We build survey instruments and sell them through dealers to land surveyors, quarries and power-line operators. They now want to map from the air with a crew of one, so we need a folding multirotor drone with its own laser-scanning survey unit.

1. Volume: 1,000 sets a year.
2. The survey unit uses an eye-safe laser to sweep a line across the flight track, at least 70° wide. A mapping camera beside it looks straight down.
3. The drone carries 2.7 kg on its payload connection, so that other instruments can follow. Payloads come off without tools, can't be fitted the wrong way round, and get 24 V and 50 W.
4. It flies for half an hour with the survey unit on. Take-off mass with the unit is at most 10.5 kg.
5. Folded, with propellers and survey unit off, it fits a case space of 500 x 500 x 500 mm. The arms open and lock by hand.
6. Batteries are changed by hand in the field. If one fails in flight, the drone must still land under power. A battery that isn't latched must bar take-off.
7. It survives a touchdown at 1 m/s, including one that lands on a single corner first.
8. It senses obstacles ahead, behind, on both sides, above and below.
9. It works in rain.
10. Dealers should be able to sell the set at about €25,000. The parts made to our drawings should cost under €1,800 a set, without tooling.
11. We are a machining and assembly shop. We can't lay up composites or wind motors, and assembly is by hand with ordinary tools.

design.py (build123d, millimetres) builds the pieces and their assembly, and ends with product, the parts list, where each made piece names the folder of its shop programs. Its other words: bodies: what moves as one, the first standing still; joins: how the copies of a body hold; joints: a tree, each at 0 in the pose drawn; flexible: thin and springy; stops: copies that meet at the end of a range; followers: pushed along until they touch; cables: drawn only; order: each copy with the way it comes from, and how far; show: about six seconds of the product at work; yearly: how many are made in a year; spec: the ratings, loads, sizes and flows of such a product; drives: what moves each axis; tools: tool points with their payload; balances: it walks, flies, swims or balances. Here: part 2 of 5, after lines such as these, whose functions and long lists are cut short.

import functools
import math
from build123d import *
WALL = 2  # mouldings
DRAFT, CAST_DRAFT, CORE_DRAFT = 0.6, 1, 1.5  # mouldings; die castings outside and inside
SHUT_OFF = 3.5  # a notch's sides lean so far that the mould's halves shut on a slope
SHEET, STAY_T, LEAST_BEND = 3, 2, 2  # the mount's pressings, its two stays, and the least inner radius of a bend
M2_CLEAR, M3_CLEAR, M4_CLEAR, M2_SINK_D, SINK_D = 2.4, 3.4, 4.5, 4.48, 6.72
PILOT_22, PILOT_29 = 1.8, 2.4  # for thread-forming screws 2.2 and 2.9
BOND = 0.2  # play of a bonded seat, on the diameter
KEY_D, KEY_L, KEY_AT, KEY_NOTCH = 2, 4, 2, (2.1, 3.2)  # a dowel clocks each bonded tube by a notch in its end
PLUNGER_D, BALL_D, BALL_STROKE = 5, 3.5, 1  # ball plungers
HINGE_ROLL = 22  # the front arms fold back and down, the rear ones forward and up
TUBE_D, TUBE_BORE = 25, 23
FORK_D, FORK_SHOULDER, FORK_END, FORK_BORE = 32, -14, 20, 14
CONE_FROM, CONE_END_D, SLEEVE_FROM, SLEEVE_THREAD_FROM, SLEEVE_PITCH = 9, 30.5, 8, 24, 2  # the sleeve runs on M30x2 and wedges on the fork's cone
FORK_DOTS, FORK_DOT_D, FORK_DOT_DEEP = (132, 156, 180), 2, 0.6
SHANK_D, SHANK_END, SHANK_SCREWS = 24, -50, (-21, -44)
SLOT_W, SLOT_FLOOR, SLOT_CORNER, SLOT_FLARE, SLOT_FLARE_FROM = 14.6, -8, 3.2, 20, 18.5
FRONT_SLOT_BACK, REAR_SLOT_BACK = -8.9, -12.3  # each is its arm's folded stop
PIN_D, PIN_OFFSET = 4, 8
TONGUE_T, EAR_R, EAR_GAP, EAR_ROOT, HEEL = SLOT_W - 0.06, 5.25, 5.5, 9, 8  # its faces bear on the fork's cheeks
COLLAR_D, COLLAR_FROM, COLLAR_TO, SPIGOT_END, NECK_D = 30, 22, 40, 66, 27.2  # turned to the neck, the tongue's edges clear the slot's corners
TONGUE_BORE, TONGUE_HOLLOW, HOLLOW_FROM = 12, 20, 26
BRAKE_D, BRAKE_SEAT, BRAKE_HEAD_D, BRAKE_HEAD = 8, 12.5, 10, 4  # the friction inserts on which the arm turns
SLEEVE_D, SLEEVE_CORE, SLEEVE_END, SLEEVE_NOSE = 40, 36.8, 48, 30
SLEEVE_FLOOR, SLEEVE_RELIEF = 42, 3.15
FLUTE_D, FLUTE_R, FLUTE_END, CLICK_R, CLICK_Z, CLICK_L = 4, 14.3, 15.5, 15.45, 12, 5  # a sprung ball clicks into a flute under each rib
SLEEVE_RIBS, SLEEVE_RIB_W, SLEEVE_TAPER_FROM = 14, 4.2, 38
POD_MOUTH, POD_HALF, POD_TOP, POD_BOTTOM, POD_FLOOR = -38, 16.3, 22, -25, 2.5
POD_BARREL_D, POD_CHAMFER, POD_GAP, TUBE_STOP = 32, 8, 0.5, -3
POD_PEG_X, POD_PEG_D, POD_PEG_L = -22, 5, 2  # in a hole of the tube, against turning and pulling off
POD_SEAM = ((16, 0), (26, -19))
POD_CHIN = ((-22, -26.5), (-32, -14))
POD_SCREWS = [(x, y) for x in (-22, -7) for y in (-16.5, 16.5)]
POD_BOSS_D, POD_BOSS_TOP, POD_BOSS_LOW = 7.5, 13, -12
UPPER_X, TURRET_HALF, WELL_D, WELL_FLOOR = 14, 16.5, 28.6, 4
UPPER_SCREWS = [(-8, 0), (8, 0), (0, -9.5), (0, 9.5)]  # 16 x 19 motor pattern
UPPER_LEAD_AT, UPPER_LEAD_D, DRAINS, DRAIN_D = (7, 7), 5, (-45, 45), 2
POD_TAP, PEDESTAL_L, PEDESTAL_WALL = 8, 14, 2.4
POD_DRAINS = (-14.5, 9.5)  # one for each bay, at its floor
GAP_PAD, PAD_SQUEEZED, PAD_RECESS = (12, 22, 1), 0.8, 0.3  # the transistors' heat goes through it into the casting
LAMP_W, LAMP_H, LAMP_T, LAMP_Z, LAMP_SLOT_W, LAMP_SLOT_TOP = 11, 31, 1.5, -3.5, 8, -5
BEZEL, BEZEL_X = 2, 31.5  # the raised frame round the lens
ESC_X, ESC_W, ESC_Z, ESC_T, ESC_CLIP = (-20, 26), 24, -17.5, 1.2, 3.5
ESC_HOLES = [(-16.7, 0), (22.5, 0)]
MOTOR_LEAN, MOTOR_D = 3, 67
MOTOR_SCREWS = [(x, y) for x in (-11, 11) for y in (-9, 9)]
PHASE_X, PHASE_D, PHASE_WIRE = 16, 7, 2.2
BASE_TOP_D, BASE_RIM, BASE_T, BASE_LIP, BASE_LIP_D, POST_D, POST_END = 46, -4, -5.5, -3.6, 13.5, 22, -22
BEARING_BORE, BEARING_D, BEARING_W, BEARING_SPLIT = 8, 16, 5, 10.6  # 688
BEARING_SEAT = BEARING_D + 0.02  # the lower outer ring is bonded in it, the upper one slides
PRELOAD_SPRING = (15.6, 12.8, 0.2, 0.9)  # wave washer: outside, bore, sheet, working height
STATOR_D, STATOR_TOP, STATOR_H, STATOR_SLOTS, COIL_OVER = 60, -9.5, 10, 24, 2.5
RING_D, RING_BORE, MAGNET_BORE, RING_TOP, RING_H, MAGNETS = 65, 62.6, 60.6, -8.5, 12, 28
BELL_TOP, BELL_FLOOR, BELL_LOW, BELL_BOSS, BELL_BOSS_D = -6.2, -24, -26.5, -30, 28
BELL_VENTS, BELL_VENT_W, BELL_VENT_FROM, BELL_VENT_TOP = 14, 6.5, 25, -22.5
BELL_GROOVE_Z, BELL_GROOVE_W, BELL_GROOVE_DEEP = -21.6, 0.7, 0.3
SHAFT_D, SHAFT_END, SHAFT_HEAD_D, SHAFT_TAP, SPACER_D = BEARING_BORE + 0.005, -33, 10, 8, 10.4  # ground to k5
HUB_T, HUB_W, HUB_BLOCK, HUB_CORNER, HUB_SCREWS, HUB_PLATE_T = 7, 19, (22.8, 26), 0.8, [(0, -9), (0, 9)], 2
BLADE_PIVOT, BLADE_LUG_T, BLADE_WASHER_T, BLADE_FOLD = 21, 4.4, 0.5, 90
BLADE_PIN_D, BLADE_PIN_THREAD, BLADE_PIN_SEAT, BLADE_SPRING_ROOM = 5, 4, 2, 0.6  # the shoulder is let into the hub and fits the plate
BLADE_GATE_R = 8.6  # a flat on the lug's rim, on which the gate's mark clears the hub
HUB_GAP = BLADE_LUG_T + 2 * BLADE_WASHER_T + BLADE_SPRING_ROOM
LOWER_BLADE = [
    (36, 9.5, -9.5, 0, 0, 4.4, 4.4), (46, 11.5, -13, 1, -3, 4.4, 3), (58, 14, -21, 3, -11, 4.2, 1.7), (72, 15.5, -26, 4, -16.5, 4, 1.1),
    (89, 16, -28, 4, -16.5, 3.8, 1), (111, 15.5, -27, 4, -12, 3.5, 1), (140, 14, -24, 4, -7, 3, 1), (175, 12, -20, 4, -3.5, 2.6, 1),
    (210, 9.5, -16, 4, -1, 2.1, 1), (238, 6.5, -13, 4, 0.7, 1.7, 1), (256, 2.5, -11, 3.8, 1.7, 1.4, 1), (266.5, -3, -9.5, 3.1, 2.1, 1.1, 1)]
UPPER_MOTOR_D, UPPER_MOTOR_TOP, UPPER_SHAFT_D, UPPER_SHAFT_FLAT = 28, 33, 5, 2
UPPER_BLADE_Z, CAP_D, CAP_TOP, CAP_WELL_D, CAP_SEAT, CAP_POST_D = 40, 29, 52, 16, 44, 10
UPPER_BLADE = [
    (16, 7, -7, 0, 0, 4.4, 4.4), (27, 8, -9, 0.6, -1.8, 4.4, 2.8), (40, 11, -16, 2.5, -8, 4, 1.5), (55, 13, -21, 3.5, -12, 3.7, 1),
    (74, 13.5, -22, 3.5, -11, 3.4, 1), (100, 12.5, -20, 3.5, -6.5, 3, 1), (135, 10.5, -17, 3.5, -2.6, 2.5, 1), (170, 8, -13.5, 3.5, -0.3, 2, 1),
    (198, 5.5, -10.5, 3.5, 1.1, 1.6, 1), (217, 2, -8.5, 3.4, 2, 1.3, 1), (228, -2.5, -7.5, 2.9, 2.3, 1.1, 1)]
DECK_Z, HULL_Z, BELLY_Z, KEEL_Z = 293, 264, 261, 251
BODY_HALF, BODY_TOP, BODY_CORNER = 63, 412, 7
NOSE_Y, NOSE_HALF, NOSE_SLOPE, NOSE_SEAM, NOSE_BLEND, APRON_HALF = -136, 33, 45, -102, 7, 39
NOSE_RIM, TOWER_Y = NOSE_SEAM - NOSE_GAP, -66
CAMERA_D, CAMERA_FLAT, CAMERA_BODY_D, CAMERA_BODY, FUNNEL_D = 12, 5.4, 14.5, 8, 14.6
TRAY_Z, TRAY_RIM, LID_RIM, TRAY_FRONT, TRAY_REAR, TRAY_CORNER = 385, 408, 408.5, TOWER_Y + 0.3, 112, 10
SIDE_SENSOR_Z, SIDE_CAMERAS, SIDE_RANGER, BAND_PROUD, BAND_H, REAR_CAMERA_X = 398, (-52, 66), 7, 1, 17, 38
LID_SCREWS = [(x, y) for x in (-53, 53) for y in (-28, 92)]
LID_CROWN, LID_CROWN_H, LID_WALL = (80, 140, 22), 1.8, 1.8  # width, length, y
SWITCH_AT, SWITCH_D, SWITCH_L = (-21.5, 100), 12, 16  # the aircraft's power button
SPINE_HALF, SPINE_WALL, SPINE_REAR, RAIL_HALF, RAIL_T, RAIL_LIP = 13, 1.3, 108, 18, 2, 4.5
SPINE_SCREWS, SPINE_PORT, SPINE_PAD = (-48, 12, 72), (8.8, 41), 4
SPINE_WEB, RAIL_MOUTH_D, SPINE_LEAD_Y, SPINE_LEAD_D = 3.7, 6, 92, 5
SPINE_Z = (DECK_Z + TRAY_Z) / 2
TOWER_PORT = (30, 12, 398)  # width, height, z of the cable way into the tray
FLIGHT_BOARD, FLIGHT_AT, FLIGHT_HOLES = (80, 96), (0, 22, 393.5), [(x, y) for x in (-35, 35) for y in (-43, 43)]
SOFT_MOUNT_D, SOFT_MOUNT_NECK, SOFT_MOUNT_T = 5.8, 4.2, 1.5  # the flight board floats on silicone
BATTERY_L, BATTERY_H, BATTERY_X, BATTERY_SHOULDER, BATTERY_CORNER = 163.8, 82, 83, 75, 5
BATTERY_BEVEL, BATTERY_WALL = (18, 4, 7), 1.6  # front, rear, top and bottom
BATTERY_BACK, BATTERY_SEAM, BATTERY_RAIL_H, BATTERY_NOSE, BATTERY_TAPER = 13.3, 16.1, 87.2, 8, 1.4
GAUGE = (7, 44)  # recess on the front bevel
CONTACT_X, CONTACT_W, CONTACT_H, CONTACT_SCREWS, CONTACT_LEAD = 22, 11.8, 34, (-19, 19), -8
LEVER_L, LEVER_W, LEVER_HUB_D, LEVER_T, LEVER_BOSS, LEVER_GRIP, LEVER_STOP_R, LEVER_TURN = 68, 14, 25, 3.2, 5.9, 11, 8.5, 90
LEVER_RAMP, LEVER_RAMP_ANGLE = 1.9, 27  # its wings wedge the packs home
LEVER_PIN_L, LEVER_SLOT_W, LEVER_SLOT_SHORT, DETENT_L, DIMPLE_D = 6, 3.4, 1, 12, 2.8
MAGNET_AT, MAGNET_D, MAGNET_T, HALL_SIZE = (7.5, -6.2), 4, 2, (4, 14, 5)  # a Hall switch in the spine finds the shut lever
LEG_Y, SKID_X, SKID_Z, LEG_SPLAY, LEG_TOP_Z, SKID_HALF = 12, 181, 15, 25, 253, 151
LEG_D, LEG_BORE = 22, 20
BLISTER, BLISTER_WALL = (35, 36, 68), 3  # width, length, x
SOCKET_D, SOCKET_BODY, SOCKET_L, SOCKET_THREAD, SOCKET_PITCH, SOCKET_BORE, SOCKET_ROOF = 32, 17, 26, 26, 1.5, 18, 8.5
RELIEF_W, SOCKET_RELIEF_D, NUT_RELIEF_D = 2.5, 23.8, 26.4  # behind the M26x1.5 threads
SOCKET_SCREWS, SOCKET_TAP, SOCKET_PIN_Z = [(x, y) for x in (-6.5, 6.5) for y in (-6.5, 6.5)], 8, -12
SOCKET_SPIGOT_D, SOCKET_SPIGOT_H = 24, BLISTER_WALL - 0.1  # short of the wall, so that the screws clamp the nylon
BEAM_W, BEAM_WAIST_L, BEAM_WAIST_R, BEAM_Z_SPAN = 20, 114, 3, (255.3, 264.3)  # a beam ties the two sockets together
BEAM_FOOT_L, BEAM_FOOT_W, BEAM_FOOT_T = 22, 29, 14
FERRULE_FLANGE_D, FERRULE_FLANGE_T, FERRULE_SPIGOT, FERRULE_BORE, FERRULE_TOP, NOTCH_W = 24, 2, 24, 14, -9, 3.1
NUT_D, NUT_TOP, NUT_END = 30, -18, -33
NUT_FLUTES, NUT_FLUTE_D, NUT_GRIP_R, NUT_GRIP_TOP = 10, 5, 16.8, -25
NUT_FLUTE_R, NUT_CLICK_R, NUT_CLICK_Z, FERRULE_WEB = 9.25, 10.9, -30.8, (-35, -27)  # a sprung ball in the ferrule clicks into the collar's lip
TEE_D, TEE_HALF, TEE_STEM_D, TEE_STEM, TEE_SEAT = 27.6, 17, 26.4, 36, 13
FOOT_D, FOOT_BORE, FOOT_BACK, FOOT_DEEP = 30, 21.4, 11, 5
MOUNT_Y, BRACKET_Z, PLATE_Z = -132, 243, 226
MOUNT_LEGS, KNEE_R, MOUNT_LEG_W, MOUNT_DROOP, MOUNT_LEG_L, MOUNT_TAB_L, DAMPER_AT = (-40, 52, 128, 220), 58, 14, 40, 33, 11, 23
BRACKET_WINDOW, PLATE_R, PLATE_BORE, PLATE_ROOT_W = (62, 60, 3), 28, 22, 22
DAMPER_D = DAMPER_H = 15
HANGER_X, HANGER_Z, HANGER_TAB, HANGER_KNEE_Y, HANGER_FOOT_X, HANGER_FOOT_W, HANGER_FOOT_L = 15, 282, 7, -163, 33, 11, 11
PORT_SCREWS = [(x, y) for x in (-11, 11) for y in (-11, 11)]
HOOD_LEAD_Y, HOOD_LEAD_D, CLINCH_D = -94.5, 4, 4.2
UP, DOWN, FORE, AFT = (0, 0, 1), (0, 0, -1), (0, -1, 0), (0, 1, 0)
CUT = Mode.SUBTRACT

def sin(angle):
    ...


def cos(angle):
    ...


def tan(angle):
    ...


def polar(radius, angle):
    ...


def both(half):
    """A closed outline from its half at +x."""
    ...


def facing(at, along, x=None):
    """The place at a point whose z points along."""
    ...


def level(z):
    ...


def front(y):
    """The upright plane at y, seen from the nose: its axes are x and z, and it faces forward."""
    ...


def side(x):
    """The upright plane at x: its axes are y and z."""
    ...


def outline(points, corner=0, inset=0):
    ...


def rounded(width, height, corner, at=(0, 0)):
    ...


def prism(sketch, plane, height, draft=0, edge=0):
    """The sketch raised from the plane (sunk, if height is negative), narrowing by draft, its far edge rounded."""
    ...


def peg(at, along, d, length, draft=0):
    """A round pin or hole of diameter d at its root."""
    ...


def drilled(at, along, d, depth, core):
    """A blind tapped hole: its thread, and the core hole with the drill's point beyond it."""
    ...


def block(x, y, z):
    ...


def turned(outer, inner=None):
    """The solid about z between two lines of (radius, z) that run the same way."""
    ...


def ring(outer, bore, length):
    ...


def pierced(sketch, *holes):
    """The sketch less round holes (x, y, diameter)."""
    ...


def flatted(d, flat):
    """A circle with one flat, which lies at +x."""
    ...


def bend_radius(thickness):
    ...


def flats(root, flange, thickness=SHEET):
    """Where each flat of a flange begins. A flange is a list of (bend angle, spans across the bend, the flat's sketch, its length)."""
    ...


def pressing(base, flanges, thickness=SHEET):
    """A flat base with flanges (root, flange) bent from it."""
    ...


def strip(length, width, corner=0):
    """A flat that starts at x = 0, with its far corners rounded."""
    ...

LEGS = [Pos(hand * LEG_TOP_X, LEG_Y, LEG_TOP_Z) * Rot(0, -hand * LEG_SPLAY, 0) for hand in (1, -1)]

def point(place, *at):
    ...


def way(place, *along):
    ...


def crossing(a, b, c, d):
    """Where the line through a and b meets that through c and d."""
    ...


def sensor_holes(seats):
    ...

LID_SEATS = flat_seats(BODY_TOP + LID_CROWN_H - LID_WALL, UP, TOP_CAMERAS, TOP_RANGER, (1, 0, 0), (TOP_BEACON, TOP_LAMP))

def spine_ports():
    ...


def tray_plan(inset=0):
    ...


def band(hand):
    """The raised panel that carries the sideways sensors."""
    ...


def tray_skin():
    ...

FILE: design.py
def tray_seats(lean=0):
    """The cameras' and the range sensor's seats on the left, right and rear wall; the sensors lean with its draft."""
    inset, walls = WALL + (TRAY_RIM - SIDE_SENSOR_Z) * tan(DRAFT), []
    x, y = BODY_HALF - 0.3 - inset, TRAY_REAR - inset
    for out, cameras, ranger in [*(((s, 0), [(s * x, v) for v in SIDE_CAMERAS], (s * x, SIDE_RANGER)) for s in (1, -1)),
                                 ((0, 1), [(u, y) for u in (-REAR_CAMERA_X, REAR_CAMERA_X)], (0, y))]:
        seats = [facing((*at, SIDE_SENSOR_Z), (*out, 0), DOWN) * Rot(0, lean, 0) for at in (*cameras, ranger)]
        walls.append((seats[:-1], seats[-1:], []))
    return walls


def tray_windows():
    """The openings in each wall; the cameras' in the raised panels are funnelled."""
    walls = [sensor_holes(seats) for seats in tray_seats()]
    for s, wall in zip((1, -1), walls):
        for k, y in enumerate(SIDE_CAMERAS):
            wall[k] += peg((s * (BODY_HALF + BAND_PROUD), y, SIDE_SENSOR_Z), (-s, 0, 0), FUNNEL_D, 1.2, 45)
    return walls


def tray_notch():
    """The cable way from the tower."""
    w, low = TOWER_PORT[0] / 2, TOWER_PORT[2] - TOWER_PORT[1] / 2
    return outline(both([(w, low), (w + (TRAY_RIM + 1 - low) * tan(SHUT_OFF), TRAY_RIM + 1)]))


@functools.cache
def make_tray():
    floor = TRAY_Z + WALL
    with BuildPart() as tray:
        add([tray_skin(), band(1), band(-1)])
        add(prism(tray_plan(WALL), level(TRAY_RIM), floor - TRAY_RIM, DRAFT, 0.8), mode=CUT)
        add([window for wall in tray_windows() for window in wall], mode=CUT)
        add(prism(tray_notch(), front(TOWER_Y - 1), -4), mode=CUT)
        for x, y in LID_SCREWS:
            add(peg((x, y, floor), UP, 5, BODY_TOP - LID_WALL - floor, DRAFT))
            add(peg((x, y, BODY_TOP), DOWN, PILOT_22, 12, DRAFT), mode=CUT)
        for x, y in FLIGHT_HOLES:
            add(peg((FLIGHT_AT[0] + x, FLIGHT_AT[1] + y, floor), UP, 5.5, FLIGHT_AT[2] - SOFT_MOUNT_T - floor, 1))
            add(peg((FLIGHT_AT[0] + x, FLIGHT_AT[1] + y, FLIGHT_AT[2] - SOFT_MOUNT_T), DOWN, PILOT_22, 5.8, DRAFT), mode=CUT)
        add([*(peg((0, y, TRAY_Z), UP, M3_CLEAR, WALL) for y in SPINE_SCREWS), peg((0, SPINE_LEAD_Y, TRAY_Z), UP, SPINE_LEAD_D, WALL)], mode=CUT)
    return tray.part


@functools.cache
def lid_skin():
    with BuildPart() as skin:
        add(prism(tray_plan(), level(LID_RIM), BODY_TOP - LID_RIM, 3, 2.8))
        add(prism(rounded(*LID_CROWN[:2], 14, (0, LID_CROWN[2])), level(BODY_TOP), LID_CROWN_H, 60))
    return skin.part


@functools.cache
def make_lid():
    ceiling = BODY_TOP - LID_WALL
    with BuildPart() as lid:
        add(lid_skin())
        add(prism(tray_plan(WALL), level(LID_RIM), ceiling - LID_RIM, 3), mode=CUT)
        add(prism(rounded(LID_CROWN[0] - 1, LID_CROWN[1] - 1, 13.5, (0, LID_CROWN[2])), level(ceiling), LID_CROWN_H, 60), mode=CUT)
        add([*(peg((x, y, LID_RIM), UP, 2.6, 6) for x, y in LID_SCREWS), peg((*SWITCH_AT, LID_RIM), UP, SWITCH_D + BOND, 6)], mode=CUT)
        add(sensor_holes(LID_SEATS), mode=CUT)
    return lid.part


def spine_section():
    """Backbone, air duct and battery rails in one extrusion."""
    h, inside = (TRAY_Z - DECK_Z) / 2, SPINE_HALF - SPINE_WALL
    rail = [(SPINE_HALF, h - RAIL_T), (BATTERY_SEAM + 0.3, h - RAIL_T), (BATTERY_SEAM + 0.3, h - RAIL_LIP), (RAIL_HALF, h - RAIL_LIP), (RAIL_HALF, h)]
    void = [(2, SPINE_WEB), (3.8, 1.2), (4.8, 1.2), (6.4, SPINE_WEB), (inside, SPINE_WEB), (inside, SPINE_PORT[1] - 2.8), (SPINE_PORT[0] - 1.4, SPINE_PORT[1] - 2.8),
            (SPINE_PORT[0] - 2.8, SPINE_PORT[1] - 1.4), (SPINE_PORT[0] - 2.8, h - SPINE_PAD)]
    return both([(x, -z) for x, z in reversed(rail)] + rail), [both(void), both([(x, -z) for x, z in void])]


def rail_mouths():
    """The middle of each rail's slot, at the spine's rear end."""
    half = (BATTERY_SEAM + 0.3 - SPINE_HALF) / 2
    return [(s * (SPINE_HALF + half), SPINE_REAR, t * ((TRAY_Z - DECK_Z) / 2 - RAIL_T - half)) for s in (1, -1) for t in (1, -1)]


@functools.cache
def make_spine():
    edge, voids = spine_section()
    h = (TRAY_Z - DECK_Z) / 2
    with BuildPart() as spine:
        add(prism(outline(edge), front(SPINE_REAR), SPINE_REAR - TOWER_Y))
        add([prism(outline(void), front(SPINE_REAR), SPINE_REAR - TOWER_Y) for void in voids], mode=CUT)
        add([peg((0, y, s * h), (0, 0, -s), 3, SPINE_PAD + 1) for y in SPINE_SCREWS for s in (1, -1)], mode=CUT)
        add([drilled((x, TOWER_Y, z - SPINE_Z), AFT, 3, 8, 2.5) for x, z in spine_ports()], mode=CUT)
        add([drilled((0, SPINE_REAR, 0), FORE, 4, 10, 3.3), peg((LEVER_STOP_R, SPINE_REAR, 0), FORE, 2.98, 7.5)], mode=CUT)
        add([peg((-LEVER_STOP_R, SPINE_REAR, 0), FORE, PLUNGER_D + 0.1, DETENT_L), peg((0, SPINE_LEAD_Y, h), DOWN, SPINE_LEAD_D, SPINE_PAD + 1)], mode=CUT)
        add([peg(at, FORE, RAIL_MOUTH_D, 2, 45) for at in rail_mouths()], mode=CUT)
    return spine.part


# ================================================================ batteries
def battery_face(front_in=0, rear_in=0, edge_in=0, corner=BATTERY_CORNER):
    return rounded(BATTERY_L - front_in - rear_in, BATTERY_H - 2 * edge_in, corner, ((BATTERY_L + front_in - rear_in) / 2, 0))


def battery_form(inset):
    lean, shoulder = (BATTERY_SHOULDER - BATTERY_SEAM) * tan(DRAFT) + inset, BATTERY_SHOULDER - inset / 2
    with BuildPart() as form:
        with BuildSketch(side(BATTERY_SEAM)):
            add(battery_face(inset, inset, inset, BATTERY_CORNER - inset))
        with BuildSketch(side(shoulder)):
            add(battery_face(lean, lean, lean, BATTERY_CORNER - inset))
        with BuildSketch(side(BATTERY_X - inset)):
            add(battery_face(*(bevel + inset / 2 for bevel in BATTERY_BEVEL), BATTERY_CORNER - inset))
        loft(ruled=True)
        if inset:  # inside radii
            fillet(form.edges().filter_by(lambda edge: edge.bounding_box().size.X < 0.01 and edge.center().X > BATTERY_SEAM + 1), inset / 2)
    return form.part


@functools.cache
def battery_skin():
    run, rise = BATTERY_BEVEL[0] - (BATTERY_SHOULDER - BATTERY_SEAM) * tan(DRAFT), BATTERY_X - BATTERY_SHOULDER
    bevel = Plane((BATTERY_X - rise / 2, BATTERY_BEVEL[0] - run / 2, 0), (rise, run, 0), (run, -rise, 0))
    with BuildPart() as skin:
        add(battery_form(0))
        add(prism(rounded(*GAUGE, 2), bevel, -0.4, 35), mode=CUT)
    return skin.part


def socket_notch():
    """The socket's adhesive fills the wedge at each side of it."""
    h, x, foot = CONTACT_H / 2 + 0.05, CONTACT_X + CONTACT_W / 2 + 0.05, BATTERY_SEAM - 1
    flare = (x - foot) * tan(SHUT_OFF)
    return outline([(foot, -h - flare), (x, -h), (x, h), (foot, h + flare)])


@functools.cache
def make_battery_case():
    with BuildPart() as case:
        add(battery_skin())
        add(battery_form(BATTERY_WALL), mode=CUT)
        add(prism(socket_notch(), front(-1), -4), mode=CUT)
    return case.part


@functools.cache
def make_battery_back():
    """Its edges run in the spine's rails, and its tapered nose finds them."""
    h = BATTERY_RAIL_H / 2
    edge = [(0, h - BATTERY_TAPER), (BATTERY_NOSE, h), (BATTERY_L, h)]
    with BuildPart() as back:
        add(prism(outline([*edge, *((y, -z) for y, z in reversed(edge))], 2), side(BATTERY_SEAM), BATTERY_BACK - BATTERY_SEAM))
        add(prism(outline([(BATTERY_BACK, 0), (BATTERY_BACK + BATTERY_TAPER, 0), (BATTERY_BACK, BATTERY_NOSE)]), level(-h), 2 * h), mode=CUT)
        add(prism(rounded(BATTERY_L - 20, BATTERY_H - 14, 5, (BATTERY_L / 2, 0)), side(BATTERY_BACK), 1, 30), mode=CUT)
        lip = BATTERY_WALL + 0.15
        add(prism(battery_face(16, lip, lip, BATTERY_CORNER - lip), side(BATTERY_SEAM), 2, 1))
        add(prism(battery_face(14, lip + 1.2, lip + 1.2, 2), side(BATTERY_SEAM + 2), -2, 1), mode=CUT)
    return back.part


@functools.cache
def make_lever():
    """Lying across, it bars both batteries."""
    with BuildPart() as lever:
        with BuildSketch(level(LEVER_RAMP)):
            Circle(LEVER_HUB_D / 2)
            SlotOverall(LEVER_L, LEVER_W)
        extrude(amount=LEVER_T - LEVER_RAMP, taper=2)
        add([peg((0, 0, LEVER_RAMP), DOWN, LEVER_HUB_D, LEVER_RAMP, 2), prism(rounded(LEVER_L, LEVER_W, LEVER_W), level(LEVER_RAMP), -LEVER_RAMP, 90 - LEVER_RAMP_ANGLE)])
        add(peg((0, 0, 0), UP, 10.6, LEVER_BOSS, 2))
        add([prism(rounded(LEVER_L / 2 - 16, 2.4, 1, (s * (LEVER_L / 4 + 5), 0)), level(LEVER_T), LEVER_GRIP - LEVER_T, 1.5) for s in (1, -1)])
        with BuildSketch():
            with BuildLine():
                path = CenterArc((0, 0), LEVER_STOP_R, LEVER_SLOT_SHORT, LEVER_TURN - 2 * LEVER_SLOT_SHORT)
            SlotArc(path, LEVER_SLOT_W)
        extrude(amount=LEVER_BOSS, mode=CUT)
        add([peg((0, 0, 0), UP, 5.2, LEVER_BOSS), peg((*MAGNET_AT, 0), UP, MAGNET_D + 0.1, MAGNET_T)], mode=CUT)
        add([peg((*polar(LEVER_STOP_R, a), 0), UP, DIMPLE_D, 1.1, 45) for a in (180, 180 + LEVER_TURN)], mode=CUT)  # the ball clicks in, shut and open
    return lever.part


# ================================================================ arm hinges (z along the arm, x to the side it folds to, y along the pins)
FORK_OUTER = [(SHANK_D / 2 - 0.8, SHANK_END), (SHANK_D / 2, SHANK_END + 0.8), (SHANK_D / 2, FORK_SHOULDER), (FORK_D / 2 - 0.5, FORK_SHOULDER),
              (FORK_D / 2, FORK_SHOULDER + 0.5), (FORK_D / 2, CONE_FROM), (CONE_END_D / 2, FORK_END)]
TONGUE_OUTER = [(NECK_D / 2, -EAR_R), (NECK_D / 2, COLLAR_FROM), (COLLAR_D / 2, COLLAR_FROM + 1.4), (COLLAR_D / 2, COLLAR_TO - 1.3), (COLLAR_D / 2 - 1.3, COLLAR_TO),
                ((TUBE_BORE - BOND) / 2, COLLAR_TO), ((TUBE_BORE - BOND) / 2, SPIGOT_END - 0.6), ((TUBE_BORE - BOND) / 2 - 0.6, SPIGOT_END)]
TONGUE_INNER = [(TONGUE_BORE / 2, EAR_ROOT - 1), (TONGUE_BORE / 2, HOLLOW_FROM), (TONGUE_HOLLOW / 2, HOLLOW_FROM), (TONGUE_HOLLOW / 2, SPIGOT_END)]
ROLLED = (90 - HINGE_ROLL, 90 + HINGE_ROLL, 270 - HINGE_ROLL, 270 + HINGE_ROLL)  # where up lies on each of the four arms


def fork_screw_holes():
    """Two sets, so that one fork serves left and right."""
    return [((*polar(SHANK_D / 2, a), z), (*polar(-1, a), 0)) for z in SHANK_SCREWS for a in ROLLED]


def fork_slot(back):
    """As seen from the open side: y across, z along. Its mouth is flared."""
    half, end = SLOT_W / 2, FORK_END + 10
    with BuildSketch() as slot:
        Polygon(*both([(half, back), (half, SLOT_FLARE_FROM), (half + (end - SLOT_FLARE_FROM) * tan(SLOT_FLARE), end)]), align=None)
        fillet([v for v in slot.vertices() if abs(v.Y - SLOT_FLARE_FROM) > 1], SLOT_CORNER)
    return slot.sketch


def fork_dots():
    return [((*polar(FORK_D / 2, a), 0), (*polar(-1, a), 0)) for a in FORK_DOTS]


def fork(back):
    with BuildPart() as part:
        add(turned(FORK_OUTER, [(FORK_BORE / 2, SHANK_END), (FORK_BORE / 2, FORK_END)]))
        add(prism(fork_slot(back), side(SLOT_FLOOR), FORK_D), mode=CUT)
        add(peg((PIN_OFFSET, -FORK_D, 0), AFT, BRAKE_D - 0.02, 2 * FORK_D), mode=CUT)
        add([peg((PIN_OFFSET, s * BRAKE_SEAT, 0), (0, s, 0), BRAKE_HEAD_D + 0.5, FORK_D) for s in (1, -1)], mode=CUT)
        add(peg((CLICK_L - CLICK_R, 0, CLICK_Z), (-1, 0, 0), PLUNGER_D + 0.1, FORK_D), mode=CUT)
        add([peg(at, along, FORK_DOT_D, FORK_DOT_DEEP) for at, along in fork_dots()], mode=CUT)
        add([peg(at, along, 3, (SHANK_D - FORK_BORE) / 2 + 1) for at, along in fork_screw_holes()], mode=CUT)
    return part.part


def make_front_fork():
    return fork(FRONT_SLOT_BACK)


def make_rear_fork():
    return fork(REAR_SLOT_BACK)


def tongue_plan():
    """As seen along the pins: x across, z along."""
    stop = SLOT_FLOOR + 0.05
    with BuildSketch() as plan:
        with BuildLine():
            heel = (stop, HEEL)
            touch = math.degrees(math.atan2(HEEL, stop - PIN_OFFSET) + math.acos(EAR_R / math.hypot(HEEL, stop - PIN_OFFSET)))
            ear = CenterArc((PIN_OFFSET, 0), EAR_R, touch, 360 - touch)
            Polyline(ear @ 1, (PIN_OFFSET + EAR_R, COLLAR_FROM), (stop, COLLAR_FROM), heel, ear @ 0)
        make_face()
    return plan.sketch


def tongue_key_holes():
    return [((*polar(TUBE_BORE / 2, a), COLLAR_TO + KEY_AT), (*polar(-1, a), 0)) for a in ROLLED]


@functools.cache
def make_tongue():
    with BuildPart() as tongue:
        add(turned(TONGUE_OUTER))
        split(bisect_by=level(COLLAR_FROM), keep=Keep.TOP)
        add(prism(tongue_plan(), front(TONGUE_T / 2), TONGUE_T) & turned(TONGUE_OUTER))
        add(turned(TONGUE_INNER), mode=CUT)
        add(block((-FORK_D, FORK_D), (-EAR_GAP / 2, EAR_GAP / 2), (-EAR_R - 1, EAR_ROOT)), mode=CUT)  # the harness bends between the ears
        add(peg((PIN_OFFSET, -FORK_D, 0), AFT, PIN_D - 0.02, 2 * FORK_D), mode=CUT)
        add([peg(at, along, KEY_D - 0.02, 3) for at, along in tongue_key_holes()], mode=CUT)
    return tongue.part


def seat_radius(z):
    return FORK_D / 2 + 0.01 - (z - CONE_FROM) * (FORK_D - CONE_END_D) / 2 / (FORK_END - CONE_FROM)


SLEEVE_SEAT = [(seat_radius(SLEEVE_FROM) + 0.6, SLEEVE_FROM), (seat_radius(SLEEVE_FROM + 0.6), SLEEVE_FROM + 0.6),
               (seat_radius(FORK_END + 1), FORK_END + 1), (seat_radius(FORK_END + 1), SLEEVE_THREAD_FROM)]


@functools.cache
def make_sleeve(threaded=True):
    """Seat, cone and thread are bored in one setting after moulding."""
    start = SLEEVE_FROM
    lean = (SLEEVE_TAPER_FROM - start) * tan(DRAFT)
    outer = [(SLEEVE_CORE / 2 + lean, start), (SLEEVE_CORE / 2, SLEEVE_TAPER_FROM), (SLEEVE_NOSE / 2, SLEEVE_END)]
    r, core = COLLAR_D / 2, (COLLAR_D - SLEEVE_PITCH) / 2
    moulded = [*((seat_radius(z) - 0.2, z) for z in (start, SLEEVE_THREAD_FROM - 0.3)), (core - 0.1, SLEEVE_THREAD_FROM - 0.3), (core - 0.3, SLEEVE_FLOOR)]
    cut = [*SLEEVE_SEAT, (r, SLEEVE_THREAD_FROM), (r, SLEEVE_FLOOR - SLEEVE_RELIEF), (r + 0.2, SLEEVE_FLOOR - SLEEVE_RELIEF), (r + 0.2, SLEEVE_FLOOR)]
    inner = [*(cut if threaded else moulded), (TUBE_D / 2 + 0.2, SLEEVE_FLOOR), (TUBE_D / 2 + 0.3, SLEEVE_END)]
    with BuildPart() as ribs:
        rib = prism(rounded(8, SLEEVE_RIB_W, 1, (SLEEVE_D / 2 - 4, 0)), level(start), SLEEVE_END - start - 3, DRAFT)
        add([rib.rotate(Axis.Z, 360 * k / SLEEVE_RIBS) for k in range(SLEEVE_RIBS)])
        add(turned([(SLEEVE_D, start), (SLEEVE_D / 2, SLEEVE_TAPER_FROM - 1), (SLEEVE_NOSE / 2 - 0.5, SLEEVE_END - 2)]), mode=Mode.INTERSECT)
    with BuildPart() as sleeve:
        add([turned(outer), ribs.part])
        add(turned(inner), mode=CUT)
        add([peg((*polar(FLUTE_R, 360 * k / SLEEVE_RIBS), start), UP, FLUTE_D + 0.1, FLUTE_END - start, DRAFT) for k in range(SLEEVE_RIBS)], mode=CUT)
    return sleeve.part


# ================================================================ motor pods
MOTOR = Pos(0, 0, POD_BOTTOM) * Rot(0, -MOTOR_LEAN, 0)
POD_END = UPPER_X + TURRET_HALF

def below_seam(lift):
    (x0, z0), (x1, z1) = POD_SEAM
    return prism(outline([(-70, z0 + lift), (x0, z0 + lift), (x1, z1 + lift), (70, z1 + lift), (70, -70), (-70, -70)]), front(50), 100)


def pod_plan(start, half, inset=0):
    points = [(start, half), (POD_END - POD_CHAMFER, half), (POD_END, half - POD_CHAMFER)]
    return outline([*points, *((x, -y) for x, y in reversed(points))], 2.6, inset)


def tube_seat():
    end = outline([(POD_MOUTH - 2, -20), (TUBE_STOP - 0.05, -20), (TUBE_STOP + 0.2, 0), (TUBE_STOP - 0.05, 20), (POD_MOUTH - 2, 20)])
    return peg((POD_MOUTH - 1, 0, 0), (1, 0, 0), TUBE_D, TUBE_STOP - POD_MOUTH + 2) & prism(end, front(20), 40)


def pod_barrel(length, up):
    """Half of the clamp round the tube; its mouth leans for draft."""
    with BuildPart() as barrel:
        add(peg((POD_MOUTH, 0, 0), (1, 0, 0), POD_BARREL_D, length))
        add(prism(outline([(POD_MOUTH, 0), (POD_MOUTH + 20 * tan(1), 20 * up), (20, 20 * up), (20, 0)]), front(20), 40), mode=Mode.INTERSECT)
    return barrel.part


def upper_well():
    return peg((UPPER_X, 0, POD_TOP), DOWN, WELL_D + 2 * (POD_TOP - WELL_FLOOR) * tan(CAST_DRAFT), POD_TOP - WELL_FLOOR, CAST_DRAFT)


def drains():
    """Rain leaves the upper motor's well by these."""
    return [((UPPER_X + (TURRET_HALF + 2) * cos(a), (TURRET_HALF + 2) * sin(a), WELL_FLOOR + DRAIN_D / 2), (*polar(-1, a), 0)) for a in DRAINS]


def bezel(up):
    """The lamp's frame above or below the seam."""
    seam = POD_SEAM[1][1]
    return prism(rounded(5, LAMP_W + 2 * BEZEL, 0.8, (BEZEL_X - 2.5, 0)), level(seam), LAMP_Z + up * (LAMP_H / 2 + BEZEL) - seam, CAST_DRAFT)


@functools.cache
def pod_top_skin():
    near, far, low = TURRET_HALF - POD_CHAMFER, TURRET_HALF + 0.5, POD_SEAM[1][1]
    turret = outline([(UPPER_X + a * u, b * v) for a, b, u, v in ((1, 1, far, near), (1, 1, near, far), (-1, 1, near, far), (-1, 1, far, near),
                                                                    (-1, -1, far, near), (-1, -1, near, far), (1, -1, near, far), (1, -1, far, near))], 2.6)
    with BuildPart() as skin:
        add(prism(turret, level(low), POD_TOP - low, CAST_DRAFT, 1))
        add([pod_barrel(-POD_MOUTH, 1), bezel(1)])
        add(prism(rounded(14, 2 * POD_HALF - 0.4, 2, (2, 0)), level(0), WELL_FLOOR, CAST_DRAFT))
        add([peg((x, y, 0), UP, POD_BOSS_D, POD_BOSS_TOP, 1) for x, y in POD_SCREWS])
        add([below_seam(POD_GAP / 2), upper_well()], mode=CUT)
    return skin.part


def lamp_slot():
    """The lamp's way out, behind its lens."""
    w, low = LAMP_SLOT_W / 2, POD_SEAM[1][1] - 1
    return outline(both([(w + (LAMP_SLOT_TOP - low) * tan(SHUT_OFF), low), (w, LAMP_SLOT_TOP)]))


@functools.cache
def make_pod_top(drill=True):
    """A die casting in the upper propeller's wash: the heat sink of the motor that is screwed to its well's floor."""
    low = POD_SEAM[1][1]
    with BuildPart() as pod:
        add(pod_top_skin())
        add([tube_seat(), prism(pod_plan(TUBE_STOP - WALL - 0.6, TURRET_HALF, WALL), level(low), WELL_FLOOR - WALL - low, CORE_DRAFT)], mode=CUT)
        add(peg((POD_PEG_X, 0, TUBE_D / 2 + 0.5), DOWN, POD_PEG_D, POD_PEG_L + 0.5, CORE_DRAFT))
        add([peg((UPPER_X + x, y, 0), UP, M3_CLEAR, 5) for x, y in UPPER_SCREWS], mode=CUT)
        add(peg((UPPER_X + UPPER_LEAD_AT[0], UPPER_LEAD_AT[1], 0), UP, UPPER_LEAD_D, 5), mode=CUT)
        add(prism(lamp_slot(), side(POD_END - 4), 6), mode=CUT)
        if drill:
            add([*(peg(at, along, DRAIN_D, 5) for at, along in drains()), *(peg((x, y, 0), UP, M3_CLEAR, POD_BOSS_TOP) for x, y in POD_SCREWS)], mode=CUT)
    return pod.part


def pod_tub(inset):
    (x0, z0), (x1, z1) = POD_CHIN
    with BuildPart() as tub:
        add(prism(pod_plan(x1, POD_HALF, inset), level(0), POD_BOTTOM - 3, CORE_DRAFT if inset else CAST_DRAFT))
        add(block((-50, 50), (-30, 30), (-20, POD_FLOOR * bool(inset))).moved(MOTOR), mode=CUT)
        shift = inset * math.hypot(x1 - x0, z1 - z0) / (z1 - z0)
        add(prism(outline([(2 * x0 - x1 + shift, 2 * z0 - z1), (2 * x1 - x0 + shift, 2 * z1 - z0), (-60, -40)]), front(30), 60), mode=CUT)
    return tub.part


@functools.cache
def pod_bottom_skin():
    with BuildPart() as skin:
        add([pod_tub(0), pod_barrel(10, -1), bezel(-1)])
        add([peg((x, y, 0), DOWN, POD_BOSS_D, -POD_BOSS_LOW, 1) for x, y in POD_SCREWS])
        add(below_seam(-POD_GAP / 2), mode=Mode.INTERSECT)
    return skin.part


PAD_SEAT = ESC_Z - PAD_SQUEEZED
PEDESTAL_TOP = PAD_SEAT + PAD_RECESS


def pedestal_core():
    return prism(rounded(PEDESTAL_L - 2 * PEDESTAL_WALL + 0.4, GAP_PAD[1] + 2, 2), level(POD_BOTTOM - 2), PEDESTAL_TOP - PEDESTAL_WALL - POD_BOTTOM + 2, CORE_DRAFT)


def bay_drains():
    return [((x, POD_HALF, point(MOTOR, x, 0, POD_FLOOR)[2] + DRAIN_D / 2 - 0.1), FORE) for x in POD_DRAINS]


@functools.cache
def make_pod_bottom(drill=True):
    """A die casting in the propellers' wash: the heat sink of the speed controller."""
    root = POD_BOTTOM - 2
    with BuildPart() as inner:  # screw bosses, saddle, board posts and pedestal
        add([peg((x, y, root), UP, POD_BOSS_D + 0.5, -root, CORE_DRAFT) for x, y in POD_SCREWS])
        add(prism(rounded(3.4, 2 * POD_HALF, 1, (POD_SCREWS[0][0] - 0.5, 0)), level(root), -root, CORE_DRAFT))
        add([peg((x, y, root), UP, 5.6, ESC_Z - root, CORE_DRAFT) for x, y in ESC_HOLES])
        add(prism(rounded(PEDESTAL_L + 0.4, 2 * POD_HALF, 1), level(root), PEDESTAL_TOP - root, CORE_DRAFT))
    with BuildPart() as pod:
        add(pod_bottom_skin())
        add([pod_tub(WALL) - inner.part, tube_seat(), pedestal_core()], mode=CUT)
        add(prism(rounded(GAP_PAD[0] + 0.2, GAP_PAD[1] + 0.2, 0.5), level(PAD_SEAT), PAD_RECESS), mode=CUT)
        holes = [(x, y, 3.6) for x, y in MOTOR_SCREWS] + [(PHASE_X, 0, PHASE_D)]
        add([peg((*point(MOTOR, x, y, POD_FLOOR / 2)[:2], root), UP, d, 7) for x, y, d in holes], mode=CUT)
        if drill:
            add([drilled((x, y, -POD_GAP / 2), DOWN, 3, POD_TAP, 2.5) for x, y in POD_SCREWS], mode=CUT)
            add([peg((x, y, ESC_Z), DOWN, 2.5, ESC_Z - root) for x, y in ESC_HOLES], mode=CUT)
            add([peg(at, along, DRAIN_D, 2 * WALL) for at, along in bay_drains()], mode=CUT)
    return pod.part


def make_lamp_lens():
    with BuildPart() as lens:
        with BuildSketch():
            RectangleRounded(LAMP_W, LAMP_H, 2)
        extrude(amount=LAMP_T)
    return lens.part


# ================================================================ lower motors and propellers
BASE_OUTER = [(POST_D / 2 - 0.5, POST_END), (POST_D / 2, POST_END + 0.5), (POST_D / 2, STATOR_TOP), (POST_D / 2 + 1.2, STATOR_TOP), (POST_D / 2 + 1.2, BASE_T),
              (MOTOR_D / 2, BASE_T), (MOTOR_D / 2, BASE_RIM), (BASE_TOP_D / 2, 0)]
# The lower bearing's outer ring takes the thrust to a shoulder; a wave washer on the same shoulder preloads the upper one.
SPRING_SEAT = BASE_LIP - BEARING_W - PRELOAD_SPRING[3]
BASE_INNER = [(BEARING_SEAT / 2 + 0.4, POST_END), (BEARING_SEAT / 2, POST_END + 0.4), (BEARING_SEAT / 2, POST_END + BEARING_W), (BASE_LIP_D / 2, POST_END + BEARING_W),
              (BASE_LIP_D / 2, SPRING_SEAT), (BEARING_SEAT / 2, SPRING_SEAT), (BEARING_SEAT / 2, -0.4), (BEARING_SEAT / 2 + 0.4, 0)]
BELL_OUTER = [(BELL_BOSS_D / 2, BELL_BOSS), (BELL_BOSS_D / 2 + 3.5, BELL_LOW), (MOTOR_D / 2 - 0.6, BELL_LOW), (MOTOR_D / 2, BELL_LOW + 0.6), (MOTOR_D / 2, BELL_TOP)]
BELL_INNER = [(BEARING_BORE / 2 - 0.015, BELL_BOSS), (BEARING_BORE / 2 - 0.015, BELL_FLOOR), (RING_BORE / 2, BELL_FLOOR), (RING_BORE / 2, RING_TOP - RING_H),
              (RING_D / 2 + 0.03, RING_TOP - RING_H), (RING_D / 2 + 0.03, BELL_TOP)]
SHAFT_OUTER = [(SHAFT_HEAD_D / 2 - 0.5, SHAFT_END), (SHAFT_HEAD_D / 2, SHAFT_END + 0.5), (SHAFT_HEAD_D / 2, BELL_BOSS), (SHAFT_D / 2, BELL_BOSS),
               (SHAFT_D / 2, BASE_LIP - 0.4), (SHAFT_D / 2 - 0.4, BASE_LIP)]  # the bell hangs on its head, which also centres the hub
SPACER_L, SPACER_BORE = POST_END - BELL_FLOOR, BEARING_BORE + 0.1


def make_motor_base():
    with BuildPart() as base:
        add(turned(BASE_OUTER, BASE_INNER))
        add([*(peg((x, y, 0), DOWN, 3, -BASE_T) for x, y in MOTOR_SCREWS), peg((PHASE_X, 0, 0), DOWN, PHASE_D, -BASE_T)], mode=CUT)
    return base.part


def bell_vent():
    return rounded(20, BELL_VENT_W, BELL_VENT_W, (BELL_VENT_FROM + 10 - BELL_VENT_W / 2, 0))


def make_bell():
    with BuildPart() as bell:
        add(turned(BELL_OUTER, BELL_INNER))
        add(ring(MOTOR_D + 1, MOTOR_D - 2 * BELL_GROOVE_DEEP, BELL_GROOVE_W).moved(Pos(0, 0, BELL_GROOVE_Z - BELL_GROOVE_W / 2)), mode=CUT)
        vent = prism(bell_vent(), level(BELL_VENT_TOP), BELL_BOSS - BELL_VENT_TOP)
        add([vent.rotate(Axis.Z, 360 * k / BELL_VENTS) for k in range(BELL_VENTS)], mode=CUT)
        add([peg((x, y, BELL_BOSS), UP, 3, BELL_FLOOR - BELL_BOSS) for x, y in HUB_SCREWS], mode=CUT)
    return bell.part


def make_motor_shaft():
    with BuildPart() as shaft:
        add(turned(SHAFT_OUTER))
        add(drilled((0, 0, BASE_LIP), DOWN, 4, SHAFT_TAP + 1, 3.3), mode=CUT)
    return shaft.part


def make_bearing_spacer():
    with BuildPart() as spacer:
        add(turned([(SPACER_D / 2, 0), (SPACER_D / 2, SPACER_L)], [(SPACER_BORE / 2, 0), (SPACER_BORE / 2, SPACER_L)]))
    return spacer.part


def hub_plan():
    with BuildSketch() as plan:
        SlotCenterToCenter(2 * BLADE_PIVOT, HUB_W)
        RectangleRounded(*HUB_BLOCK, HUB_CORNER)
        fillet([v for v in plan.vertices() if abs(abs(v.X) - HUB_BLOCK[0] / 2) < 0.01 and abs(abs(v.Y) - HUB_W / 2) < 0.01], 2.6)
    return plan.sketch


def make_hub():
    """z = 0 lies on the bell. The middle block parts the plates and stops the blades."""
    with BuildPart() as hub:
        extrude(hub_plan(), amount=-HUB_T)
        add(prism(rounded(*HUB_BLOCK, HUB_CORNER), level(-HUB_T), -HUB_GAP))
        holes = [(0, 0, SHAFT_HEAD_D + 0.1), *((x, y, M3_CLEAR) for x, y in HUB_SCREWS), *((x, 0, BLADE_PIN_THREAD) for x in (-BLADE_PIVOT, BLADE_PIVOT))]
        add([peg((x, y, 0), DOWN, d, HUB_T + HUB_GAP) for x, y, d in holes], mode=CUT)
        add([peg((x, 0, -HUB_T), UP, BLADE_PIN_D, BLADE_PIN_SEAT) for x in (-BLADE_PIVOT, BLADE_PIVOT)], mode=CUT)
    return hub.part


def make_hub_plate():
    with BuildPart() as plate:
        holes = [(0, 0, 7), *((x, y, M3_CLEAR) for x, y in HUB_SCREWS), *((x, 0, BLADE_PIN_D) for x in (-BLADE_PIVOT, BLADE_PIVOT))]
        extrude(pierced(hub_plan(), *holes), amount=HUB_PLATE_T)
    return plate.part


def aerofoil(row, hand):
    """A flat-bottomed section, thickest at 35% of its chord."""
    r, y0, y1, z0, z1, thick, edge = row

    def skin(t, up):
        swell = (thick - edge) * 3.04 * t ** 0.6 * (1 - t) ** 1.1
        return Vector(r, hand * (y0 + (y1 - y0) * t), z0 + (z1 - z0) * t + up * edge / 2 + swell * (0.85 if up > 0 else -0.15))

    steps = (0, 0.06, 0.16, 0.32, 0.55, 0.78, 1)
    top, low = ([skin(t, up) for t in steps] for up in (1, -1))
    return Wire([Edge.make_spline(top, parameters=steps), Edge.make_line(top[-1], low[-1]), Edge.make_spline(low, parameters=steps), Edge.make_line(low[0], top[0])])


def vane(rows, hand):
    """One blade along x; hand 1 turns anticlockwise, seen from above."""
    return Solid.make_loft([aerofoil(row, hand) for row in rows])


def lower_blade(hand):
    with BuildPart() as blade:
        with BuildSketch():
            with Locations((BLADE_PIVOT, 0)):
                Circle(HUB_W / 2 - 0.2)
                Rectangle(LOWER_BLADE[0][0] - BLADE_PIVOT, HUB_W, align=(Align.MIN, Align.CENTER))
                Circle(BLADE_PIN_D / 2 + 0.1, mode=CUT)
            split(bisect_by=side(BLADE_PIVOT - BLADE_GATE_R), keep=Keep.TOP)
        extrude(amount=BLADE_LUG_T / 2, both=True)
        add(vane(LOWER_BLADE, hand))
    return blade.part


def make_blade_ccw():
    return lower_blade(1)


def make_blade_cw():
    return lower_blade(-1)


def cap_rooms():
    """The hollow under the upper propeller's cap, and the well for its nut; z = 0 is the blades' plane."""
    low, seat, top = (z - UPPER_BLADE_Z for z in (UPPER_MOTOR_TOP, CAP_SEAT, CAP_TOP))
    r, well, post = CAP_D / 2 - WALL, CAP_WELL_D / 2, CAP_POST_D / 2
    under = turned([(r, low), (r - 0.3, top - 2.5)], [(post - 0.1, low), (post + 0.1, seat - WALL), (well + WALL - 0.3, seat - WALL), (well + WALL - 0.1, top - 2.5)])
    return under, turned([(well - 0.15, seat), (well, top - 0.8), (well + 0.8, top)])


def upper_propeller(hand):
    low, top = UPPER_MOTOR_TOP - UPPER_BLADE_Z, CAP_TOP - UPPER_BLADE_Z
    r, (root, lead, trail, _, _, thick, _) = CAP_D / 2, UPPER_BLADE[0]
    with BuildPart() as propeller:
        add(turned([(r + 0.4, low), (r + 0.6, -4), (r + 0.7, 0), (r - 0.3, top - 3), (r - 2.5, top)]))
        Box(2 * root, lead - trail, thick)
        blade = vane(UPPER_BLADE, hand)
        add([blade, blade.rotate(Axis.Z, 180)])
        add(cap_rooms(), mode=CUT)
        add(prism(flatted(UPPER_SHAFT_D + 0.1, UPPER_SHAFT_FLAT + 0.05), level(low), top - low), mode=CUT)  # the shaft's flat drives it
    return propeller.part


def make_upper_propeller_ccw():
    return upper_propeller(1)


def make_upper_propeller_cw():
    return upper_propeller(-1)


# ================================================================ legs
LEG_SOCKET_OUTER = [(SOCKET_THREAD / 2 - 1, -SOCKET_L), (SOCKET_THREAD / 2, 1 - SOCKET_L), (SOCKET_THREAD / 2, -SOCKET_BODY), (SOCKET_D / 2 - 1.5, -SOCKET_BODY),
                    (SOCKET_D / 2, 3 - SOCKET_BODY), (SOCKET_D / 2, -0.5), (SOCKET_D / 2 - 0.5, 0), (SOCKET_SPIGOT_D / 2, 0),
                    (SOCKET_SPIGOT_D / 2, SOCKET_SPIGOT_H - 0.4), (SOCKET_SPIGOT_D / 2 - 0.4, SOCKET_SPIGOT_H)]
LEG_SOCKET_INNER = [(SOCKET_BORE / 2 + 0.5, -SOCKET_L), (SOCKET_BORE / 2, 0.5 - SOCKET_L), (SOCKET_BORE / 2, -SOCKET_ROOF), (4, -SOCKET_ROOF), (4, SOCKET_SPIGOT_H)]
FLANGE_END = -SOCKET_L - FERRULE_FLANGE_T
FERRULE_OUTER = [((LEG_BORE - BOND) / 2 - 0.6, FLANGE_END - FERRULE_SPIGOT), ((LEG_BORE - BOND) / 2, FLANGE_END - FERRULE_SPIGOT + 0.6), ((LEG_BORE - BOND) / 2, FLANGE_END),
                 (FERRULE_FLANGE_D / 2, FLANGE_END), (FERRULE_FLANGE_D / 2, -SOCKET_L), (SOCKET_BORE / 2 - 0.03, -SOCKET_L),
                 (SOCKET_BORE / 2 - 0.03, FERRULE_TOP - 0.6), (SOCKET_BORE / 2 - 0.63, FERRULE_TOP)]
NUT_OUTER = [(NUT_D / 2 - 2, NUT_END), (NUT_D / 2, NUT_END + 3), (NUT_D / 2, NUT_TOP - 0.5), (NUT_D / 2 - 0.5, NUT_TOP)]
NUT_INNER = [(LEG_D / 2 + 0.15, NUT_END), (LEG_D / 2 + 0.15, FLANGE_END), (SOCKET_THREAD / 2, FLANGE_END), (SOCKET_THREAD / 2, NUT_TOP)]


def make_leg_socket():
    with BuildPart() as socket:
        add(turned(LEG_SOCKET_OUTER, LEG_SOCKET_INNER))
        add(ring(SOCKET_D, SOCKET_RELIEF_D, RELIEF_W).moved(Pos(0, 0, -SOCKET_BODY - RELIEF_W)), mode=CUT)
        add([drilled((x, y, SOCKET_SPIGOT_H), DOWN, 3, SOCKET_TAP, 2.5) for x, y in SOCKET_SCREWS], mode=CUT)
        add(peg((0, -SOCKET_D, SOCKET_PIN_Z), AFT, 2.98, 2 * SOCKET_D), mode=CUT)
    return socket.part


def beam_section():
    """As seen from the nose: a bar with a foot over each socket."""
    half, top = BEAM_FOOT_L / 2, BLISTER_WALL + BEAM_FOOT_T
    a, b, c, d = (point(LEGS[0], x, 0, z)[::2] for x, z in ((-half, BLISTER_WALL), (half, BLISTER_WALL), (half, top), (-half, top)))
    low, high = (((0, z), (1, z)) for z in BEAM_Z_SPAN)
    with BuildSketch() as section:
        Polygon(*both([crossing(a, d, *low), a, b, c, crossing(c, d, *high)]), align=None)
        fillet([v for v in section.vertices() if any(abs(v.Y - z) < 0.01 for z in BEAM_Z_SPAN)], 4.2)
    return section.sketch


def beam_screws():
    return [(point(leg, x, y, BLISTER_WALL + BEAM_FOOT_T), way(leg, *DOWN)) for leg in LEGS for x, y in SOCKET_SCREWS]


def make_leg_beam():
    """It takes a landing's spreading moment from one leg to the other; fore and aft, its wide feet clamp the belly to the sockets."""
    with BuildPart() as beam:
        add(prism(beam_section(), front(LEG_Y + BEAM_FOOT_W / 2), BEAM_FOOT_W))
        add([prism(rounded(BEAM_WAIST_L, BEAM_FOOT_W - BEAM_W, BEAM_WAIST_R, (0, LEG_Y + s * BEAM_FOOT_W / 2)), level(KEEL_Z), DECK_Z - KEEL_Z) for s in (1, -1)], mode=CUT)
        add([peg(Vector(at) - Vector(along), along, M3_CLEAR, BEAM_FOOT_T + 2) for at, along in beam_screws()], mode=CUT)
    return beam.part


def make_leg_ferrule():
    """Its notch straddles the socket's cross pin and keeps the skid in line."""
    with BuildPart() as ferrule:
        add(turned(FERRULE_OUTER))
        add([peg((0, 0, z), along, FERRULE_BORE, FERRULE_SPIGOT) for z, along in zip(FERRULE_WEB, (DOWN, UP))], mode=CUT)
        add(block((-NOTCH_W / 2, NOTCH_W / 2), (-LEG_D, LEG_D), (SOCKET_PIN_Z - 2, 0)), mode=CUT)
        add(peg((NUT_CLICK_R - CLICK_L, 0, NUT_CLICK_Z), (1, 0, 0), PLUNGER_D + 0.1, LEG_D), mode=CUT)  # the plunger's body also keys the strut
    return ferrule.part


def collar_flutes(radius, shift):
    return [(*polar(radius, 360 * (k + shift) / NUT_FLUTES), NUT_END) for k in range(NUT_FLUTES)]


def make_leg_collar():
    """Fluted outside for the fingers, and in its lip for the ball that keeps it from backing off."""
    with BuildPart() as collar:
        add(turned(NUT_OUTER, NUT_INNER))
        add(peg((0, 0, FLANGE_END), UP, NUT_RELIEF_D, RELIEF_W), mode=CUT)
        add([peg(at, UP, NUT_FLUTE_D, NUT_GRIP_TOP - NUT_END) for at in collar_flutes(NUT_GRIP_R, 0.5)], mode=CUT)
        add([peg(at, UP, NUT_FLUTE_D, FLANGE_END - NUT_END) for at in collar_flutes(NUT_FLUTE_R, 0)], mode=CUT)
    return collar.part


@functools.cache
def tee_skin():
    with BuildPart() as skin:
        add(peg((0, -TEE_HALF, 0), AFT, TEE_D, 2 * TEE_HALF))
        add(peg((0, 0, 0), UP, TEE_STEM_D, TEE_STEM))
        crotch = [e for e in skin.edges() if e.geom_type == GeomType.BSPLINE]
        fillet(crotch, 3)
    return skin.part


def tee_cores():
    """The bores for the strut and, from both ends, for the skid."""
    wide = LEG_D + BOND
    strut = turned([(LEG_BORE / 2 - 2, LEG_D / 2 - 4), (LEG_BORE / 2 - 1.9, TEE_SEAT), (wide / 2, TEE_SEAT), (wide / 2 + (TEE_STEM - TEE_SEAT) * tan(DRAFT), TEE_STEM)])
    strut -= prism(rounded(4, KEY_D, 0.5, (wide / 2, 0)), level(TEE_SEAT), KEY_NOTCH[1] - 0.2)  # a key in the strut's notch sets the skid fore and aft
    return [strut, *(peg((0, s * TEE_HALF, 0), (0, -s, 0), wide + 2 * TEE_HALF * tan(DRAFT), TEE_HALF, DRAFT) for s in (1, -1))]


def make_tee():
    with BuildPart() as tee:
        add(tee_skin())
        add(tee_cores(), mode=CUT)
    return tee.part


def make_foot():
    """z = 0 is the middle of the ball; the skid comes from below."""
    r = FOOT_D / 2
    with BuildPart() as foot:
        with BuildSketch(Plane.XZ):
            with BuildLine():
                dome = CenterArc((0, 0), r, 0, 90)
                Polyline(dome @ 0, (r, -3), (r - 0.7, -3.7), (r - 0.7, -4.5), (r - 0.2, -5), (r - 0.4, 1.5 - FOOT_BACK), (r - 2, -FOOT_BACK),
                         (FOOT_BORE / 2, -FOOT_BACK), (FOOT_BORE / 2, FOOT_DEEP), (LEG_BORE / 2 - 1, FOOT_DEEP), (5, r - 5.5), (0, r - 4.5), dome @ 1)
            make_face()
        revolve(axis=Axis.Z)
    return foot.part


# ================================================================ damped mount
BRACKET, DAMPER_PLATE = Pos(0, MOUNT_Y, BRACKET_Z), Pos(0, MOUNT_Y, PLATE_Z)
HANGER = facing((0, NOSE_Y, HANGER_Z), FORE, DOWN)
HANGER_FEET = [(x, HANGER_KNEE_Y - HANGER_FOOT_L / 2 - 0.5) for x in (-HANGER_FOOT_X, HANGER_FOOT_X)]


def across(width):
    return [(-width / 2, width / 2)]


def knee(angle, radius):
    return Rot(0, 0, angle) * Pos(radius, 0, 0)


def bracket_blank():
    corners = [point(knee(a, KNEE_R), 0, y, 0)[:2] for a in MOUNT_LEGS for y in across(MOUNT_LEG_W)[0]]
    with BuildSketch() as base:
        add(pierced(outline(corners), *((x, y - MOUNT_Y, CLINCH_D) for x, y in HANGER_FEET)))
        add(rounded(*BRACKET_WINDOW[:2], 14, (0, BRACKET_WINDOW[2])), mode=CUT)
    leg = [(-MOUNT_DROOP, across(MOUNT_LEG_W), pierced(strip(MOUNT_LEG_L, MOUNT_LEG_W), (DAMPER_AT, 0, M4_CLEAR)), MOUNT_LEG_L),
           (90, across(MOUNT_LEG_W), strip(MOUNT_TAB_L, MOUNT_LEG_W, 4), MOUNT_TAB_L)]
    return base.sketch, [(knee(a, KNEE_R), leg) for a in MOUNT_LEGS]


@functools.cache
def damper_tops():
    """Under each of the bracket's legs: x down the leg, z along the damper."""
    return [BRACKET * flats(root, leg)[0] * Pos(DAMPER_AT, 0, 0) for root, leg in bracket_blank()[1]]


def make_bracket():
    return pressing(*bracket_blank())


def damper_plate_blank():
    x, y, z = point(damper_tops()[0], 0, 0, -DAMPER_H)
    outside = SHEET + bend_radius(SHEET)
    seat = (PLATE_Z + SHEET - outside * (1 - cos(MOUNT_DROOP)) - z) / sin(MOUNT_DROOP)
    reach = math.hypot(x, y - MOUNT_Y) - seat * cos(MOUNT_DROOP) - outside * sin(MOUNT_DROOP)
    half = [(PLATE_R - 6, PLATE_ROOT_W / 2), (PLATE_R + 2, PLATE_ROOT_W / 2), (reach, MOUNT_LEG_W / 2)]  # each leg widens to its root, where a landing bends it most
    with BuildSketch() as base:
        Circle(PLATE_R)
        for a in MOUNT_LEGS:
            add(outline([*((u, -v) for u, v in half), *reversed(half)]), rotation=a)
        fillet([v for v in base.vertices() if abs(math.hypot(v.X, v.Y) - PLATE_R) < 0.01 and abs(v.Y) > 0.01], 5)
    leg = [(-MOUNT_DROOP, across(MOUNT_LEG_W), pierced(strip(seat + 7.5, MOUNT_LEG_W, 5), (seat, 0, M4_CLEAR)), seat + 7.5)]
    return pierced(base.sketch, (0, 0, PLATE_BORE), *((x, y, M3_CLEAR) for x, y in PORT_SCREWS)), [(knee(a, reach), leg) for a in MOUNT_LEGS]


def make_damper_plate():
    return pressing(*damper_plate_blank())
